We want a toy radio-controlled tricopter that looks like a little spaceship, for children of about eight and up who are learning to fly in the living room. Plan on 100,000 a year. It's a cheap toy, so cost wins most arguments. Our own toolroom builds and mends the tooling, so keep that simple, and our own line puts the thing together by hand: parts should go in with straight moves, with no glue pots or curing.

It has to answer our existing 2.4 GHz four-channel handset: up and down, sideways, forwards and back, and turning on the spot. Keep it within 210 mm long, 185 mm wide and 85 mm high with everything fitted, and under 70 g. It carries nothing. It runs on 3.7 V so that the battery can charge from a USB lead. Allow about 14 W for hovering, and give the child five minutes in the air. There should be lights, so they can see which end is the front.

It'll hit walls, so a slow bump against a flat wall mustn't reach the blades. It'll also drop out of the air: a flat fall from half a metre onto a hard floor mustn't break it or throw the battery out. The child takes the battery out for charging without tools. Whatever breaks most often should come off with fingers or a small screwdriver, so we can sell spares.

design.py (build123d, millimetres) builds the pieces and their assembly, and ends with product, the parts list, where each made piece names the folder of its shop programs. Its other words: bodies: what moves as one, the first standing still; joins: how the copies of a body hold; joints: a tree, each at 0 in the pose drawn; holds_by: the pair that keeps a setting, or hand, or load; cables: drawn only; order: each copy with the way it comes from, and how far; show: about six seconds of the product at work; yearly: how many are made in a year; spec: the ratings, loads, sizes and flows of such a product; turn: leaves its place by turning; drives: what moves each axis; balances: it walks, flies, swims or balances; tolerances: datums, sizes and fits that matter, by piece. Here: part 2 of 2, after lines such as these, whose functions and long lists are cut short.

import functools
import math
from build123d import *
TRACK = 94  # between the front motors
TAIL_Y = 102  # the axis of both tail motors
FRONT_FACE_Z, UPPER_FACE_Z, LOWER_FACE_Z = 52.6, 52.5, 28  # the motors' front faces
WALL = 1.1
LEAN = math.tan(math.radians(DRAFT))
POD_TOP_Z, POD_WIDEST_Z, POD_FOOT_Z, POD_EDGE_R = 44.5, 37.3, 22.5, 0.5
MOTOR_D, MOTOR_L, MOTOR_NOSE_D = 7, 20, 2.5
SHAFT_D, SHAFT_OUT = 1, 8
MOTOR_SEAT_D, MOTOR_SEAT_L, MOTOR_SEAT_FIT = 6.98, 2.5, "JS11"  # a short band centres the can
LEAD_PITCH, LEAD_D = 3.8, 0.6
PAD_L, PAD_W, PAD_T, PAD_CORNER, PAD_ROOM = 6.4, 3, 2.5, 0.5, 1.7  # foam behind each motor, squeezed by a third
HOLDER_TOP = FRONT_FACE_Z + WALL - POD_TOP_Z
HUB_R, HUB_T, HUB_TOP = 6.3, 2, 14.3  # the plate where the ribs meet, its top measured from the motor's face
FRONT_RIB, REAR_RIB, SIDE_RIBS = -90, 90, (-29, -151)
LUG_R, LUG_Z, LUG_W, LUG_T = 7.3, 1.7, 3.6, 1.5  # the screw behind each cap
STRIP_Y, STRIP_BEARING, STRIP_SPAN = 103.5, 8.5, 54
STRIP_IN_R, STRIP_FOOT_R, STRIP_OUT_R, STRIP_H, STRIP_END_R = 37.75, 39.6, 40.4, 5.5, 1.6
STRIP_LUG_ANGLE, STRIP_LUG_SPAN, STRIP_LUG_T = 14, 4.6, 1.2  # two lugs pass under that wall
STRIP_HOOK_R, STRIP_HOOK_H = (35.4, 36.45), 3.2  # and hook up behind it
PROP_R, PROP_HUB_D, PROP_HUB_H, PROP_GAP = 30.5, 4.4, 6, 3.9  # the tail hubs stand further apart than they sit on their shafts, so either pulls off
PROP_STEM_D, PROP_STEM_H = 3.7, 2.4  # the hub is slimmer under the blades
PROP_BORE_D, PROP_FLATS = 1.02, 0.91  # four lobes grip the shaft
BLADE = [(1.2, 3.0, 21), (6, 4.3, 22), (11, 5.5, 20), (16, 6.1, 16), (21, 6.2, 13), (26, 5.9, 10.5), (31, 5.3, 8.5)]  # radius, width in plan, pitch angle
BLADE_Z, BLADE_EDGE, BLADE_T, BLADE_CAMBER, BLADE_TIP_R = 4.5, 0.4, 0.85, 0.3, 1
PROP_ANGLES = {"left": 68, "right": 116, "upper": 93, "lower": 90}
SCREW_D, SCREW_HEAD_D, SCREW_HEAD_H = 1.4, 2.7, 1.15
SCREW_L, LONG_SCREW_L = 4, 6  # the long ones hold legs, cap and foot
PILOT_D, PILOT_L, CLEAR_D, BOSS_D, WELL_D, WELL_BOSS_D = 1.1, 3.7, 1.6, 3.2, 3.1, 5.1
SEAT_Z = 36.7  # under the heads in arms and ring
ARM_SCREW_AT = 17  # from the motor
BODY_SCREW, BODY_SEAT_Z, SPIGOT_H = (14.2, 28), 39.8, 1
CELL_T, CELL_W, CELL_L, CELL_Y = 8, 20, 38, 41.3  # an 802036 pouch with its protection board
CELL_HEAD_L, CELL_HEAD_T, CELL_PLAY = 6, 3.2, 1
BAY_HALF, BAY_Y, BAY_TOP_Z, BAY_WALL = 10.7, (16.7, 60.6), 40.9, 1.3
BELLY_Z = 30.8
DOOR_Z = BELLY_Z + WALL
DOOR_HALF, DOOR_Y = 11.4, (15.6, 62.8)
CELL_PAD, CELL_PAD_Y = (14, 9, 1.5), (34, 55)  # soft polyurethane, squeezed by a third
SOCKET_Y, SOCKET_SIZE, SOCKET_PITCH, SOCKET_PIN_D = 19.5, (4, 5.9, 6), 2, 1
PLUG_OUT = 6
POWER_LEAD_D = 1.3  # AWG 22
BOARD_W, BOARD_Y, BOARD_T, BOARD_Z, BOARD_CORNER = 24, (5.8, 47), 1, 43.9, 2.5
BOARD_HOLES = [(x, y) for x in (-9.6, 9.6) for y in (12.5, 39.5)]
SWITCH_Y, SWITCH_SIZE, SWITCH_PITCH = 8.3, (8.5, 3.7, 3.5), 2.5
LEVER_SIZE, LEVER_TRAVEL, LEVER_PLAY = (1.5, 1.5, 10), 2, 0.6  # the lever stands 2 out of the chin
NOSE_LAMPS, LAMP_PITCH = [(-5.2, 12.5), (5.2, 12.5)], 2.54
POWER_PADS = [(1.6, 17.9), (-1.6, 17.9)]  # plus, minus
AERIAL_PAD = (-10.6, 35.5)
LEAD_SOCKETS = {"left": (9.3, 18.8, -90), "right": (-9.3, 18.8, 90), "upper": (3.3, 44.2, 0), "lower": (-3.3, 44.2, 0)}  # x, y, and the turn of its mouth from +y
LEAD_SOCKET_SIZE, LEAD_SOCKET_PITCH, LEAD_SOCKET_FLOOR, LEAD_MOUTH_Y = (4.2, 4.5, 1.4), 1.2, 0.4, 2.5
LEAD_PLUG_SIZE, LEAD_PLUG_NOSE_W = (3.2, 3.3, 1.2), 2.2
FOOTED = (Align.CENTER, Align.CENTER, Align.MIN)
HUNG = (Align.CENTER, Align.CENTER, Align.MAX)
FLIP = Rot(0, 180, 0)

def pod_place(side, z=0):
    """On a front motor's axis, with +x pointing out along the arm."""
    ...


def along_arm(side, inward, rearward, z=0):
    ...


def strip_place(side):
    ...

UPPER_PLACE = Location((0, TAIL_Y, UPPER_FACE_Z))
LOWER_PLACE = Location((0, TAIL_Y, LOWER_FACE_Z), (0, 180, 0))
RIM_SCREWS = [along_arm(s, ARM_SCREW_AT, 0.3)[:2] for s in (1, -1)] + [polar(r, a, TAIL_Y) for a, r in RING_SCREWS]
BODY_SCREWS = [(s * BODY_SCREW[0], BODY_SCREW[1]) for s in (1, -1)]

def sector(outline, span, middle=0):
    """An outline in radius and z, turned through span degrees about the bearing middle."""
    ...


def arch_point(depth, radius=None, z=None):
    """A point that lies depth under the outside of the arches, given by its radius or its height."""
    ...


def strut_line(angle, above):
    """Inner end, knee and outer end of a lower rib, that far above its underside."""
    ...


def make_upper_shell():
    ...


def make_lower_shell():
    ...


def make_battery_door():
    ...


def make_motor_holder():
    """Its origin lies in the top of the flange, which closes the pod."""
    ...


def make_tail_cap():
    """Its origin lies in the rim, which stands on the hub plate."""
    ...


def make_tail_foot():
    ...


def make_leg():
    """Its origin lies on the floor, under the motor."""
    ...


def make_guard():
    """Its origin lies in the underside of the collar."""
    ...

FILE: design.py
def make_ring_strip():
    """Its origin lies on the seam, in the centre of its arc."""
    widest = STRIP_H / 2
    with BuildPart() as strip:
        with BuildSketch(Plane.XZ.rotated((0, 0, -STRIP_SPAN))):
            with BuildLine():
                Polyline((STRIP_FOOT_R, 0), (STRIP_IN_R + 0.04, 0), (STRIP_IN_R, widest), (STRIP_IN_R + 0.04, STRIP_H), (STRIP_IN_R + 0.6, STRIP_H))
                TangentArc((STRIP_OUT_R, widest), (STRIP_IN_R + 0.6, STRIP_H), tangent=(-LEAN, 1))
                TangentArc((STRIP_OUT_R, widest), (STRIP_FOOT_R, 0), tangent=(-LEAN, -1))
            make_face()
        revolve(axis=Axis.Z, revolution_arc=2 * STRIP_SPAN)
        with BuildSketch() as plan:
            with BuildLine():
                rim = CenterArc((0, 0), STRIP_OUT_R + 0.05, -STRIP_SPAN / 2, STRIP_SPAN)
                Polyline(rim @ 1, (0, 0), rim @ 0)
            make_face()
            fillet(plan.vertices().group_by(Axis.X)[-1], STRIP_END_R)
        extrude(amount=STRIP_H + 1, both=True, mode=Mode.INTERSECT)
        # Two lugs that hook round the ring's wall
        (inner, outer), root, high = STRIP_HOOK_R, STRIP_IN_R + 0.3, STRIP_HOOK_H
        hook = [(inner, 0), (root, 0), (root, STRIP_LUG_T), (outer, STRIP_LUG_T), (outer - 0.02, high - 0.5), (outer - 0.3, high), (inner + 0.04, high)]
        add([sector(hook, STRIP_LUG_SPAN, k * STRIP_LUG_ANGLE) for k in (1, -1)])
    return strip.part


def blade_edges(hand, width, angle):
    """Trailing and leading edge of a blade that points along +x, as y and z."""
    rise = width * math.tan(math.radians(angle))
    return [(s * hand * width / 2, BLADE_Z - 0.2 + s * rise / 2) for s in (-1, 1)]


def propeller(hand, hanging=False):
    """It lifts when it turns anticlockwise (hand 1) or clockwise (hand -1), seen from above. A hanging one takes its shaft from the top."""
    sections = []
    for radius, width, angle in BLADE:
        (y0, z0), (y1, z1) = blade_edges(hand, width, angle)
        upright = 1 / math.cos(math.radians(angle))
        edge, middle, camber = BLADE_EDGE * upright / 2, BLADE_T * upright / 2, BLADE_CAMBER * width / 6
        top, under = ([(radius, y0, z0 + s * edge), (radius, 0, (z0 + z1) / 2 + camber + s * middle), (radius, y1, z1 + s * edge)] for s in (1, -1))
        sections.append(Wire([Edge.make_three_point_arc(*top), Edge.make_line(top[2], under[2]), Edge.make_three_point_arc(*under[::-1]), Edge.make_line(under[0], top[0])]))
    with BuildPart() as blade:
        add(Solid.make_loft(sections))
        with BuildSketch() as plan:
            tip, half = PROP_R - 0.1, BLADE[-1][1] / 2 + 0.05
            Polygon((0, -half - 8), (tip, -half), (tip, half), (0, half + 8), align=None)
            fillet(plan.vertices().group_by(Axis.X)[-1], BLADE_TIP_R)
        extrude(amount=PROP_HUB_H + 1, mode=Mode.INTERSECT)
    with BuildPart() as prop:
        with BuildSketch(Plane.XZ):
            stem = [(PROP_STEM_D / 2 - 0.04, 0), (PROP_STEM_D / 2, PROP_STEM_H), (PROP_HUB_D / 2 - 0.03, PROP_STEM_H + 0.4)]
            Polygon((0, 0), *stem, (PROP_HUB_D / 2, BLADE_Z), (PROP_HUB_D / 2 - 0.03, PROP_HUB_H), (0, PROP_HUB_H), align=None)
        revolve(axis=Axis.Z)
        with PolarLocations(0, 2):
            add(blade.part)
        # Blind lobed bore with a lead-in, pressed on the 1 mm shaft
        mouth = Plane.XY.offset(PROP_HUB_H) if hanging else Plane.XY.rotated((180, 0, 0))
        with BuildSketch(mouth):
            Circle(PROP_BORE_D / 2)
            Rectangle(PROP_FLATS, PROP_FLATS, mode=Mode.INTERSECT)
        extrude(amount=PROP_GAP - SHAFT_OUT - 0.3, mode=Mode.SUBTRACT)
        with Locations(mouth):
            Cone(0.3, 0.8, 0.5, align=HUNG, mode=Mode.SUBTRACT)
        fillet(prop.edges().filter_by(GeomType.CIRCLE).sort_by(Axis.Z)[0 if hanging else -1], 0.3)
    return prop.part


def make_propeller_cw():
    return propeller(-1)


def make_propeller_ccw():
    return propeller(1)


def make_hanging_propeller():
    return propeller(1, hanging=True)


def make_motor_pad():
    with BuildPart() as pad:
        with BuildSketch():
            RectangleRounded(PAD_L, PAD_W, PAD_CORNER)
        extrude(amount=PAD_T)
    return pad.part


def make_cell_pad():
    with BuildPart() as pad:
        with BuildSketch():
            RectangleRounded(*CELL_PAD[:2], PAD_CORNER)
        extrude(amount=CELL_PAD[2])
    return pad.part


SWITCH_PINS = [(k * SWITCH_PITCH, SWITCH_Y) for k in (-1, 0, 1)]
LAMP_PINS = [(x, y + k * LAMP_PITCH / 2) for x, y in NOSE_LAMPS for k in (1, -1)]
PIN_HOLE_D, POWER_HOLE_D, AERIAL_HOLE_D = 0.9, 1.1, 0.8


def make_flight_board():
    with BuildPart() as board:
        with BuildSketch():
            with Locations((0, sum(BOARD_Y) / 2)):
                RectangleRounded(BOARD_W, BOARD_Y[1] - BOARD_Y[0], BOARD_CORNER)
        extrude(amount=BOARD_T)
        for places, d in ((BOARD_HOLES, CLEAR_D), (SWITCH_PINS + LAMP_PINS, PIN_HOLE_D), (POWER_PADS, POWER_HOLE_D), ([AERIAL_PAD], AERIAL_HOLE_D)):
            with Locations(*places):
                Hole(d / 2)
    return board.part


# Bought parts


def make_motor_can():
    with BuildPart() as can:
        Cylinder(MOTOR_D / 2, MOTOR_L, align=HUNG)
        fillet(can.edges().group_by(Axis.Z)[-1], 0.4)
        Cylinder(MOTOR_NOSE_D / 2, 0.9, align=FOOTED)
        with Locations((0, 0, 0.9)):
            Hole(SHAFT_D / 2 + 0.03, MOTOR_L - 1.5)
    return can.part


def make_motor_shaft():
    with BuildPart() as shaft:
        with Locations((0, 0, SHAFT_OUT)):
            Cylinder(SHAFT_D / 2, SHAFT_OUT + MOTOR_L - 2.45, align=HUNG)
        chamfer(shaft.edges().group_by(Axis.Z)[-1], 0.1)
    return shaft.part


def make_cell():
    """Pouch cell 802036; its protection board lies under tape at the -y end."""
    with BuildPart() as cell:
        Box(CELL_W, CELL_L, CELL_T, align=FOOTED)
        fillet(cell.edges().filter_by(Axis.Y), 1.8)
        with Locations((0, -CELL_L / 2, CELL_HEAD_T)):
            Box(CELL_W, 2 * CELL_HEAD_L, CELL_T, align=FOOTED, mode=Mode.SUBTRACT)
    return cell.part


def make_socket():
    """Its leads leave at z = 0."""
    depth, width, high = SOCKET_SIZE
    with BuildPart() as socket:
        Box(depth, width, high, align=FOOTED)
        with Locations((0, 0, high)):
            Box(depth - 1, width - 1, high - 1.5, align=HUNG, mode=Mode.SUBTRACT)
            with Locations((-depth / 2, 0, 0)):
                Box(1.2, 1.2, high - 2, align=HUNG, mode=Mode.SUBTRACT)  # keyway
        with GridLocations(0, SOCKET_PITCH, 1, 2):
            Cylinder(SOCKET_PIN_D / 2, high - 1, align=FOOTED)
    return socket.part


def make_plug():
    """Drawn where it sits in the socket."""
    depth, width, high = SOCKET_SIZE
    with BuildPart() as plug:
        with Locations((0, 0, 1.5)):
            Box(depth - 1.1, width - 1.1, high - 1.5, align=FOOTED)
        with Locations((0, 0, high)):
            Box(depth, width - 0.1, PLUG_OUT, align=FOOTED)
            with Locations((0.35 - depth / 2, 0, 0)):
                Box(0.7, 1, high - 2.4, align=HUNG)  # key
        with GridLocations(0, SOCKET_PITCH, 1, 2):
            Cylinder(SOCKET_PIN_D / 2 - 0.01, high, align=FOOTED, mode=Mode.SUBTRACT)
    return plug.part


def lead_plug_outline(more=0):
    """The nose, where the leads leave toward +y, keys the plug."""
    width, length, _ = LEAD_PLUG_SIZE
    with BuildSketch(Plane.XY.offset(LEAD_SOCKET_FLOOR)) as outline:
        with Locations((0, LEAD_MOUTH_Y - LEAD_SOCKET_SIZE[1] / 2)):
            Rectangle(width + more, length + more)
        with Locations((0, LEAD_MOUTH_Y)):
            Rectangle(LEAD_PLUG_NOSE_W, 1, align=(Align.CENTER, Align.MAX))
    return outline.sketch


def make_lead_socket():
    with BuildPart() as socket:
        with Locations((0, LEAD_MOUTH_Y)):
            Box(*LEAD_SOCKET_SIZE, align=(Align.CENTER, Align.MAX, Align.MIN))
        extrude(lead_plug_outline(), amount=LEAD_SOCKET_SIZE[2], mode=Mode.SUBTRACT)
    return socket.part


def make_lead_plug():
    """Drawn where it sits in the socket."""
    with BuildPart() as plug:
        extrude(lead_plug_outline(0.02), amount=LEAD_PLUG_SIZE[2])
    return plug.part


def make_switch_body():
    with BuildPart() as switch:
        Box(*SWITCH_SIZE, align=FOOTED)
        with Locations((0, 0, SWITCH_SIZE[2])):
            Box(LEVER_SIZE[0] + LEVER_TRAVEL + 0.1, LEVER_SIZE[1] + 0.2, 1, align=HUNG, mode=Mode.SUBTRACT)
        with GridLocations(SWITCH_PITCH, 0, 3, 1):
            Box(0.6, 0.4, BOARD_T + 1, align=HUNG)
    return switch.part


def make_switch_lever():
    with BuildPart() as lever:
        with Locations((-LEVER_TRAVEL / 2, 0, SWITCH_SIZE[2] - 0.95)):
            Box(*LEVER_SIZE[:2], LEVER_SIZE[2] + 0.95, align=FOOTED)
    return lever.part


def make_nose_lamp():
    """3 mm LED, its leads clipped."""
    with BuildPart() as lamp:
        Cylinder(1.5, 5.2, align=FOOTED)
        fillet(lamp.edges().sort_by(Axis.Z)[-1], 1.4)
        Cylinder(1.9, 1, align=FOOTED)
        with GridLocations(0, LAMP_PITCH, 1, 2):
            Box(0.5, 0.5, BOARD_T + 0.5, align=HUNG)
    return lamp.part


def make_screw(length=SCREW_L):
    with BuildPart() as screw:
        with BuildSketch(Plane.XZ):
            Polygon((0, -length), (0.15, -length), (SCREW_D / 2, 0.8 * SCREW_D - length), (SCREW_D / 2, 0), (SCREW_HEAD_D / 2, 0), (SCREW_HEAD_D / 2, SCREW_HEAD_H), (0, SCREW_HEAD_H), align=None)
        revolve(axis=Axis.Z)
        fillet(screw.edges().sort_by(Axis.Z)[-1], 0.5)
        with BuildSketch(Plane.XY.offset(SCREW_HEAD_H)):
            Rectangle(1.5, 0.35)
            Rectangle(0.35, 1.5)
        extrude(amount=-0.7, mode=Mode.SUBTRACT)
    return screw.part


MOTOR_PLACES = {"left": pod_place(1, FRONT_FACE_Z), "right": pod_place(-1, FRONT_FACE_Z), "upper": UPPER_PLACE * FLIP, "lower": LOWER_PLACE * FLIP}
CLOCKWISE_MOTORS = ("left", "upper", "lower")  # seen from the shaft's end: the tail motors face each other, so they are of one hand
LEAD_SOCKET_PLACES = {m: Location((x, y, BOARD_Z), (0, 0, turn)) * FLIP for m, (x, y, turn) in LEAD_SOCKETS.items()}
SOCKET_PLACE = Location(Plane((SOCKET_SIZE[2], SOCKET_Y, DOOR_Z + SOCKET_SIZE[1] / 2), x_dir=(0, 1, 0), z_dir=(-1, 0, 0)))
PROP_PLACES = {
    "left": (TRACK / 2, 0, FRONT_FACE_Z + PROP_GAP),
    "right": (-TRACK / 2, 0, FRONT_FACE_Z + PROP_GAP),
    "upper": (0, TAIL_Y, UPPER_FACE_Z - PROP_GAP - PROP_HUB_H),
    "lower": (0, TAIL_Y, LOWER_FACE_Z + PROP_GAP),
}

if __name__ == "__main__":
    holder, leg, guard, strip = make_motor_holder(), make_leg(), make_guard(), make_ring_strip()
    clockwise, pad, long_screw = make_propeller_cw(), make_motor_pad(), make_screw(LONG_SCREW_L)
    can, shaft, screw, nose_lamp = make_motor_can(), make_motor_shaft(), make_screw(), make_nose_lamp()
    lead_socket, lead_plug, cell_pad = make_lead_socket(), make_lead_plug(), make_cell_pad()
    switch_place = Pos(0, SWITCH_Y, BOARD_Z) * FLIP
    assembly = Compound(children=[
        Location((0, 0, 0)) * make_upper_shell(),  # Upper shell-1
        Location((0, 0, 0)) * make_lower_shell(),  # Lower shell-1
        Location((0, 0, 0)) * make_battery_door(),  # Battery door-1
        *[pod_place(s, POD_TOP_Z) * holder for s in (1, -1)],  # Motor holder
        *[pod_place(s) * leg for s in (1, -1)],  # Leg
        *[pod_place(s, POD_TOP_Z) * guard for s in (1, -1)],  # Guard
        *[strip_place(s) * strip for s in (1, -1)],  # Ring strip
        UPPER_PLACE * Pos(0, 0, HUB_TOP) * make_tail_cap(),  # Tail cap-1
        LOWER_PLACE * Pos(0, 0, HUB_TOP) * make_tail_foot(),  # Tail foot-1
        *[MOTOR_PLACES[m] * can for m in CLOCKWISE_MOTORS],  # Motor can
        *[MOTOR_PLACES[m] * shaft for m in CLOCKWISE_MOTORS],  # Motor shaft
        MOTOR_PLACES["right"] * can,  # CCW motor can-1
        MOTOR_PLACES["right"] * shaft,  # CCW motor shaft-1
        *[MOTOR_PLACES[m] * Pos(0, 0, -MOTOR_L - PAD_ROOM) * Rot(0, 0, turn) * pad for m, turn in zip(MOTOR_PLACES, (0, 0, 90, 90))],  # Motor pad
        *[Location(PROP_PLACES[m], (0, 0, PROP_ANGLES[m])) * clockwise for m in ("left", "lower")],  # Propeller CW
        Location(PROP_PLACES["right"], (0, 0, PROP_ANGLES["right"])) * make_propeller_ccw(),  # Propeller CCW-1
        Location(PROP_PLACES["upper"], (0, 0, PROP_ANGLES["upper"])) * make_hanging_propeller(),  # Hanging propeller-1
        Location((0, 0, BOARD_Z)) * make_flight_board(),  # Flight board-1
        switch_place * make_switch_body(),  # Switch body-1
        switch_place * make_switch_lever(),  # Switch lever-1
        SOCKET_PLACE * make_socket(),  # Cell socket-1
        SOCKET_PLACE * make_plug(),  # Cell plug-1
        *[Location((x, y, BOARD_Z + BOARD_T)) * nose_lamp for x, y in NOSE_LAMPS],  # Nose lamp
        *[place * lead_socket for place in LEAD_SOCKET_PLACES.values()],  # Lead socket
        *[place * lead_plug for place in LEAD_SOCKET_PLACES.values()],  # Lead plug
        Location((0, CELL_Y, DOOR_Z)) * make_cell(),  # Cell-1
        *[Location((0, y, BAY_TOP_Z - CELL_PAD[2])) * cell_pad for y in CELL_PAD_Y],  # Cell pad
        *[Pos(x, y, z) * FLIP * screw for places, z in ((RIM_SCREWS, SEAT_Z), (BODY_SCREWS, BODY_SEAT_Z)) for x, y in places],  # Shell screw
        *[Pos(x, y, BOARD_Z) * FLIP * screw for x, y in BOARD_HOLES],  # Board screw
        *[place * Pos(0, LUG_R, HUB_TOP + LUG_Z + LUG_T) * long_screw for place in (UPPER_PLACE, LOWER_PLACE)],  # Cap screw
        *[pod_place(s, POD_FOOT_Z - LUG_T) * FLIP * long_screw for s in (1, -1)],  # Leg screw
    ])

MOTOR, CCW_MOTOR = (
    f"coreless motor 7 x 20, shaft 1 x 8, 3.7 V, 2 A, 45000 rpm, {sense} seen from the shaft's end, with {colours} leads"
    for sense, colours in (("clockwise", "red and blue"), ("anticlockwise", "white and black"))
)
SWITCH = "slide switch SS-12D00, SPDT, 0.5 A, 2 mm travel, lever 10, pins clipped"
CELL = "lithium polymer pouch cell 802036, 3.7 V, 380 mAh, 25 C, 8 x 20 x 38 with its protection board, AWG 22 leads and BT2.0 plug"
UP, DOWN = [0, 0, 1], [0, 0, -1]
ROTORS = {"left": ("Propeller CW-1", -1), "right": ("Propeller CCW-1", 1), "upper": ("Hanging propeller-1", 1), "lower": ("Propeller CW-2", -1)}  # propeller, hand seen from above
ROTOR_NAMES = {"left": "front left rotor", "right": "front right rotor", "upper": "upper tail rotor", "lower": "lower tail rotor"}
CANS, SHAFTS = ({"right": f"CCW motor {part}-1", **{m: f"Motor {part}-{n}" for n, m in enumerate(CLOCKWISE_MOTORS, 1)}} for part in ("can", "shaft"))
PADS, PLUGS, SOCKETS = ({m: f"{piece}-{n}" for n, m in enumerate(ROTORS, 1)} for piece in ("Motor pad", "Lead plug", "Lead socket"))
LEAD_COLOURS = {m: ("red", "blue") if m in CLOCKWISE_MOTORS else ("white", "black") for m in ROTORS}  # plus, minus
OVER_BAY_Z = BAY_TOP_Z + WALL + 1


def wire(colour, d, points):
    """A lead through points of the frame; at each it heads along the circle through that point and its neighbours."""
    points = [Vector(p) for p in points]
    steps = [b - a for a, b in zip(points, points[1:])]
    ways = [(a / a.length**2 + b / b.length**2).normalized() for a, b in zip(steps, steps[1:])]
    first, last = (step.normalized() * 2 * step.normalized().dot(way) - way for step, way in ((steps[0], ways[0]), (steps[-1], ways[-1])))
    return {"d": d, "finish": f"{colour} plastic", "through": [["frame", list(p), list(way)] for p, way in zip(points, [first, *ways, last])]}


def down_to_pad(pad, dx, dy):
    """The bow in which a lead that heads along dx, dy comes down on its pad."""
    (x, y), top, r = pad, BOARD_Z + BOARD_T, 2.1
    return [(x - k * r * dx, y - k * r * dy, top + rise) for k, rise in ((1, r + 0.1), (0.29, 0.71 * r + 0.1), (0, 0))]


def into_plug(motor, k):
    """The straight on which a lead enters its plug. Plus, k = -1, goes to contact 1."""
    x, z = -k * LEAD_SOCKET_PITCH / 2, LEAD_SOCKET_FLOOR + LEAD_PLUG_SIZE[2] / 2
    return [tuple((LEAD_SOCKET_PLACES[motor] * Pos(x, LEAD_MOUTH_Y + out, z)).position) for out in (1.5, 0)]


def front_lead(motor, k):
    """Down from the motor, up through the pod, along the arm behind its boss, and in a bow of slack to its plug."""
    side = 1 if motor == "left" else -1
    rear, j = FRONT_FACE_Z - MOTOR_L, -side * k
    v = 0.35 * j
    in_pod = [(0, j * 2.2, rear), (0.7, j * 2.3, rear - 2.2), (2.7, j * 1.9, rear - 3.1), (4.7, j, rear - 2), (5.3, v, rear + 1), (5.3, v, 37.2), (6, v, 38.8), (7.8, v, 39.4)]
    in_arm = [(10.5, v, 39.3), (13.5, 1.3 + v, 39), (ARM_SCREW_AT, 2.8 + v, 38.9), (24, 1.8 + v, 39.2), (29, 1.6 + v, 39.4), (33, 1.2 + v, 39.2)]
    bow = [(side * 16.9, 20.6 + v, 40.4), (side * 15.3, 19.3 + 1.4 * v, 42.2)]
    return [along_arm(side, *p) for p in in_pod + in_arm] + bow + into_plug(motor, k)


def out_of_cap(place, k):
    """A tail motor's lead, over the can's rim and down its side to the slot in the hub plate."""
    x = k * LEAD_PITCH / 2
    points = [(x, 0.1, MOTOR_L), (x, -1.7, MOTOR_L + 1.35), (x, -3.5, MOTOR_L - 0.4), (0.6 * x, -3.8, HUB_TOP + 2.6), (0.4 * k, -3.9, HUB_TOP - 0.5)]
    return [tuple((place * Pos(*p)).position) for p in points]


def upper_lead(motor, k):
    """In the groove under the front arch, through the notch in the ring's lip and over the bay."""
    x, plug_x = k * LEAD_D / 2, LEAD_SOCKETS[motor][0]
    under_arch = [(4.5, 64.5), (6.3, 64.1), *(arch_point(WALL + 0.35, r) for r in (10, 13, 17, 20, 23, 26, 29, 31, 32.5)), (33.7, 46.9), (34, 44), (34.5, 42.1), (36, 41.7)]
    over_bay = [(1.2 * x + 0.8, 63.8, 42.1), (1.4 * x + 2.6, 61.4, OVER_BAY_Z), (1.2 * x + plug_x + 1.5, 56, OVER_BAY_Z + 0.6), (1.5 * x + plug_x + 0.4, 51, OVER_BAY_Z + 0.1)]
    return out_of_cap(UPPER_PLACE, k) + [(x, TAIL_Y - r, z) for r, z in under_arch] + over_bay + into_plug(motor, k)


def lower_lead(motor, k):
    """In the front strut's channel, up between the ribs behind the bay and over its roof to the window."""
    x, plug_x = k * LEAD_D / 2, LEAD_SOCKETS[motor][0]
    _, knee, end = strut_line(FRONT_RIB, WALL + 0.45)
    slope = [tuple(a + f * (b - a) for a, b in zip(knee, end)) for f in (0.15, 0.45, 0.72)]
    in_channel = [(4.6, knee[1] - 0.3), (7, knee[1] + 0.3), (12, knee[1]), (knee[0] - 2.5, knee[1] + 0.1), *slope, (35.7, 32.7), (37.8, 35.4), (39.3, 38), (39.5, 40.6)]
    over_bay = [(1.2 * x - 0.3, 61.8, 42.5), (1.4 * x - 1.4, 59.8, OVER_BAY_Z + 0.2), (1.3 * x + plug_x - 1.3, 55.5, OVER_BAY_Z + 0.6), (1.5 * x + plug_x - 0.5, 51, OVER_BAY_Z + 0.1)]
    return out_of_cap(LOWER_PLACE, -k) + [(x, TAIL_Y - r, z) for r, z in in_channel] + over_bay + into_plug(motor, k)


def out_of_connector(side, k):
    """A power lead leaves the socket (side 1) or the cell's plug (side -1), and turns back over the cell's head. Plus, k = 1, lies uppermost."""
    z = DOOR_Z + (SOCKET_SIZE[1] + k * SOCKET_PITCH) / 2
    turn = [(0, 0, 0), (2.7, 0.9, 0.8), (3.9, 3.4, 2.4), (2.9, 6.3, 3.5)]
    return [(side * (PLUG_OUT + dx), SOCKET_Y + dy, z + dz) for dx, dy, dz in turn]


def power_lead(k, pad):
    """From the socket in a loop to the board: drawn out, it brings the socket 12 below the belly."""
    loop = [(6, 27, 39.9), (3, 25.8, 40), (1.7, 22.4, 40.1)] if k > 0 else [(5.6, 27.4, 38), (1.4, 26.6, 38.8), (-1.2, 22.8, 39.9)]
    return out_of_connector(1, k) + loop + [(pad[0], pad[1] + 1.2, BOARD_Z - 2.7), (*pad, BOARD_Z)]


def cell_lead(k):
    head = DOOR_Z + CELL_HEAD_T
    return out_of_connector(-1, k) + ([(-5.6, 26.7, 39.4), (-2.9, 26.4, 37.9), (-1.8, 26, head)] if k > 0 else [(-6.2, 26.9, 36.9), (-4, 26.6, head)])


def motor_steps(motor, way):
    return [{"put": [CANS[motor], SHAFTS[motor]], "from": way, "travel": 35}, {"put": [PADS[motor]], "from": way, "travel": 10}]


def copies(name, count):
    return [f"{name}-{n}" for n in range(1, count + 1)]


def flown(seconds, *turns):
    return {"move": {ROTOR_NAMES[m]: 360 * n for m, n in zip(ROTORS, turns)}, "seconds": seconds, "steady": True}


product = {
    "name": "Spaceship, toy RC tricopter drone",
    "yearly": 100000,
    "pieces": {
        "Upper shell": {"folder": "upper_shell", "material": "ABS", "finish": "white plastic"},
        "Lower shell": {"folder": "lower_shell", "material": "ABS", "finish": "white plastic"},
        "Battery door": {"folder": "battery_door", "material": "ABS", "finish": "white plastic"},
        "Motor holder": {"folder": "motor_holder", "material": "ABS", "finish": "white plastic"},
        "Leg": {"folder": "leg", "material": "PP", "finish": "white plastic"},
        "Guard": {"folder": "guard", "material": "PP", "finish": "white plastic"},
        "Ring strip": {"folder": "ring_strip", "material": "ABS", "finish": "#b4e019 plastic"},
        "Tail cap": {"folder": "tail_cap", "material": "PP", "finish": "white plastic"},
        "Tail foot": {"folder": "tail_foot", "material": "PP", "finish": "white plastic"},
        "Propeller CW": {"folder": "propeller_cw", "material": "PP", "finish": "black plastic"},
        "Propeller CCW": {"folder": "propeller_ccw", "material": "PP", "finish": "black plastic"},
        "Hanging propeller": {"folder": "hanging_propeller", "material": "PP", "finish": "black plastic"},
        "Motor pad": {"folder": "motor_pad", "material": "foam", "finish": "black foam"},
        "Cell pad": {"folder": "cell_pad", "material": "foam", "finish": "black foam"},
        "Flight board": {"folder": "flight_board", "material": "FR4", "finish": "red"},
        "Motor can": {"bought": MOTOR, "material": "steel, nickel plated", "finish": "nickel", "grams": 3.3},
        "Motor shaft": {"bought": MOTOR, "material": "stainless steel", "finish": "steel", "grams": 0.2},
        "CCW motor can": {"bought": CCW_MOTOR, "material": "steel, nickel plated", "finish": "nickel", "grams": 3.3},
        "CCW motor shaft": {"bought": CCW_MOTOR, "material": "stainless steel", "finish": "steel", "grams": 0.2},
        "Switch body": {"bought": SWITCH, "material": "zinc steel", "finish": "zinc steel", "grams": 0.24},
        "Switch lever": {"bought": SWITCH, "material": "pom", "finish": "black plastic", "grams": 0.04},
        "Lead socket": {"bought": "board socket, Pico-EZmate type 78171-0002, two contacts, 1.2 mm pitch, 2.5 A", "material": "PA6", "finish": "black plastic", "grams": 0.03},
        # The plugs come on the leads of motors and cell; they are pieces of their own because they go in by themselves
        "Lead plug": {"bought": "lead plug, Pico-EZmate type 78172-0002, on the motor's leads, 2.5 A", "material": "PA6", "finish": "white plastic", "grams": 0.02},
        "Cell socket": {"bought": "battery socket, BT2.0 type, two 1 mm pins, 9 A, on a 30 mm AWG 22 pigtail", "material": "PA6", "finish": "white plastic", "grams": 0.4},
        "Cell plug": {"bought": "battery plug, BT2.0 type, on the cell's leads, 9 A", "material": "PA6", "finish": "white plastic", "grams": 0.2},
        "Cell": {"bought": CELL, "material": "foil pouch, lithium polymer", "finish": "silver foil", "grams": 10.3},
        "Nose lamp": {"bought": "LED 3 mm, blue, 10 mA", "material": "epoxy", "finish": "clear", "grams": 0.1},
        **{f"{kind} screw": {"bought": f"TAPPING {SCREW_D}x{length}"} for kind, length in (("Shell", SCREW_L), ("Board", SCREW_L), ("Cap", LONG_SCREW_L), ("Leg", LONG_SCREW_L))},
    },
    "bodies": {
        "frame": ["Upper shell-1"],
        **{ROTOR_NAMES[m]: [SHAFTS[m], ROTORS[m][0]] for m in ROTORS},
        "switch": ["Switch lever-1"],
    },
    "joins": [
        *[[CANS[m], seat, "press"] for m, seat in zip(ROTORS, ("Motor holder-1", "Motor holder-2", "Upper shell-1", "Lower shell-1"))],
        *[[ROTORS[m][0], SHAFTS[m], "press"] for m in ROTORS],
        *[[PADS[m], CANS[m], "glue"] for m in ROTORS],
        *[[f"Motor holder-{n}", "Upper shell-1", how] for n in (1, 2) for how in ("press", "snap")],
        *[[f"Guard-{n}", f"Motor holder-{n}", "snap"] for n in (1, 2)],
        *[[part, "Flight board-1", "solder"] for part in ("Switch body-1", *SOCKETS.values(), *copies("Nose lamp", 2))],
        ["Battery door-1", "Lower shell-1", "snap"],
        # Friction holds each plug in its socket
        *[[PLUGS[m], SOCKETS[m], "press"] for m in ROTORS],
        ["Cell plug-1", "Cell socket-1", "press"],
        ["Cell socket-1", "Battery door-1", "rests"],
        *[[pad, "Lower shell-1", "glue"] for pad in copies("Cell pad", 2)],
    ],
    "tolerances": {
        piece: {"features": [{"at": at, "size": MOTOR_SEAT_FIT}]}
        for piece, at in (
            ("Motor holder", [0, 0, HOLDER_TOP - WALL - MOTOR_SEAT_L / 2]),
            ("Upper shell", [0, TAIL_Y, UPPER_FACE_Z + MOTOR_SEAT_L / 2]),
            ("Lower shell", [0, TAIL_Y, LOWER_FACE_Z - MOTOR_SEAT_L / 2]),
        )
    },
    "joints": [
        *[{"name": ROTOR_NAMES[m], "type": "hinge", "on": "frame", "moves": ROTOR_NAMES[m], "at": list(MOTOR_PLACES[m].position), "axis": [0, 0, ROTORS[m][1]]} for m in ROTORS],
        {"name": "power switch", "type": "slide", "on": "frame", "moves": "switch", "at": [0, SWITCH_Y, BOARD_Z - SWITCH_SIZE[2]], "axis": [-1, 0, 0], "range": [0, LEVER_TRAVEL], "holds_by": ["Switch lever-1", "Switch body-1"]},
    ],
    # Direct drive, 0.9 ohm and 0.76 mN m an ampere: with 3.7 V at its leads a rotor makes 23,000 rpm and 28 g with 1.5 mN m and 2 A; stalled, 3 mN m.
    # Cell, leads, plug, fuse and shunt add 0.08 ohm, and the lower tail rotor gives three quarters of the others' thrust. With all four at full throttle,
    # a fresh cell (4.2 V) gives 22,500 rpm, 7.7 A and 100 g, 1.6 times the weight; at 3.7 V, 20,700 rpm, 6.5 A and 85 g. Hovering takes 3.7 A, for about 5 minutes.
    "drives": [{"joint": ROTOR_NAMES[m], "by": [CANS[m], SHAFTS[m]], "rated": 0.0015, "peak": 0.003, "speed": 138000, "brake": False} for m in ROTORS],
    "balances": True,
    # VBAT: the cell, 3.7 V, 9.5 A at most, through AWG 22 leads, the 9 A plug and socket, the pigtail at J1 and the 8 A fuse F1; 7.7 A at full throttle.
    #   All of it returns through the shunt R15, which controller U1 reads. U1 ramps the throttle and holds the sum under 8 A, so the four motors never take
    #   their stall current together. A blocked rotor takes twice the current that its throttle asks for: U1 then cuts all drives within 0.2 s, 2 K in the can.
    # Motors: each lies between VBAT and its own low-side transistor (CSD16327Q3, 6 milliohms; a stalled motor takes 4.1 A) with a flyback diode,
    #   on two 0.6 mm leads and a keyed plug: front left J3 and Q1, front right J4 and Q2, upper tail J5 and Q3, lower tail J6 and Q4.
    #   Seen from its shaft's end the front right motor turns anticlockwise and the others clockwise; the upper one hangs, so its rotor turns anticlockwise seen from above.
    # +3V0: regulator U4 behind the slide switch SW1, 3.0 V, 40 mA, for controller U1, six-axis sensor U2 and radio U3.
    #   The switch carries 60 mA and no motor current. With it off the gates are pulled down, which cuts all four drives.
    # Lamps: behind the switch too, about 20 mA in all, blinked by Q5. All stand on the board: D5 and D6 behind the grille, D7 and D8 under the neck's vents.
    # The aerial is a 31 mm wire at J2. The leads are stranded; behind the tail motors, in the neck and in the bay they bend on less than three diameters.
    "cables": [
        *[wire(colour, LEAD_D, route(m, k)) for m, route in zip(ROTORS, (front_lead, front_lead, upper_lead, lower_lead)) for k, colour in zip((-1, 1), LEAD_COLOURS[m])],
        *[wire(colour, POWER_LEAD_D, points) for k, colour, pad in zip((1, -1), ("red", "black"), POWER_PADS) for points in (power_lead(k, pad), cell_lead(k))],
        wire("black", 0.5, [(-0.3, 8.6, 47.3), (-3, 14.5, 49.5), (-6, 21, 50), (-9.5, 28.5, 48.5)] + down_to_pad(AERIAL_PAD, 0, 1)),
    ],

    # Pigtail and aerial come soldered to the board, and the pigtail drops through the bay's roof as the shells close; the steps leave the leads out
    "order": [
        {"put": ["Upper shell-1"]},
        *[step for n, m in ((1, "left"), (2, "right")) for step in (
            {"group": f"front drive {n}", "steps": [{"put": [f"Motor holder-{n}"]}, *motor_steps(m, DOWN)]},
            {"put": [f"@front drive {n}"], "from": UP, "travel": 20},
        )],
        *motor_steps("upper", UP),
        {"put": ["Tail cap-1"], "from": UP, "travel": 12},
        {"put": ["Cap screw-1"], "from": UP, "travel": 10},
        {"put": ["Hanging propeller-1"], "from": DOWN, "travel": 30},
        {"group": "board", "steps": [
            {"put": ["Flight board-1"]},
            {"put": copies("Lead socket", 4), "from": DOWN, "travel": 6},
            {"put": ["Switch body-1", "Switch lever-1"], "from": DOWN, "travel": 6},
            {"put": copies("Nose lamp", 2), "from": UP, "travel": 6},
        ]},
        {"put": ["@board"], "from": DOWN, "travel": 30},
        {"put": copies("Board screw", 4), "from": DOWN, "travel": 25},
        {"put": [PLUGS[m] for m in ("left", "right", "upper")], "from": DOWN, "travel": 10},
        {"group": "underside", "steps": [
            {"put": ["Lower shell-1"]},
            *motor_steps("lower", DOWN),
            {"put": ["Tail foot-1"], "from": DOWN, "travel": 12},
            {"put": ["Cap screw-2"], "from": DOWN, "travel": 15},
            {"put": ["Propeller CW-2"], "from": UP, "travel": 12},
            {"put": copies("Cell pad", 2), "from": DOWN, "travel": 15},
        ]},
        {"put": copies("Ring strip", 2), "from": DOWN, "travel": 10},
        {"put": ["@underside"], "from": DOWN, "travel": 30},
        {"put": copies("Shell screw", len(RIM_SCREWS + BODY_SCREWS)), "from": DOWN, "travel": 25},
        {"put": [PLUGS["lower"]], "from": DOWN, "travel": 15},  # through the window in the bay's roof
        {"put": copies("Leg", 2), "from": DOWN, "travel": 12},
        {"put": copies("Leg screw", 2), "from": DOWN, "travel": 15},
        {"put": copies("Guard", 2), "from": UP, "travel": 22},
        {"put": ["Propeller CW-1", "Propeller CCW-1"], "from": UP, "travel": 10},
        {"put": ["Cell-1"], "from": DOWN, "travel": 15},
        {"group": "connector", "steps": [{"put": ["Cell socket-1"]}, {"put": ["Cell plug-1"], "from": [-1, 0, 0], "travel": 8}]},
        {"put": ["@connector"], "from": DOWN, "travel": 15},
        {"put": ["Battery door-1"], "turn": {"at": [0, DOOR_Y[1], BELLY_Z], "axis": [1, 0, 0], "angle": 20}, "path": [[0, -0.9, -0.3], [0, 0, -12]]},
    ],
    "show": [
        {"move": {"power switch": LEVER_TRAVEL}, "seconds": 0.4},
        {"light": True, "seconds": 0.3},
        flown(0.8, 1, 1, 1, 1),
        flown(1.5, 5, 5, 5, 5),
        flown(1, 9, 7, 8, 8),
        flown(1, 11, 9, 12, 12),
        flown(1, 14, 12, 16, 14),
    ],
    "spec": {"grams": 60, "size": [None, None, 74], "volts": 3.7, "watts": 14, "run_hours": 0.085},
}
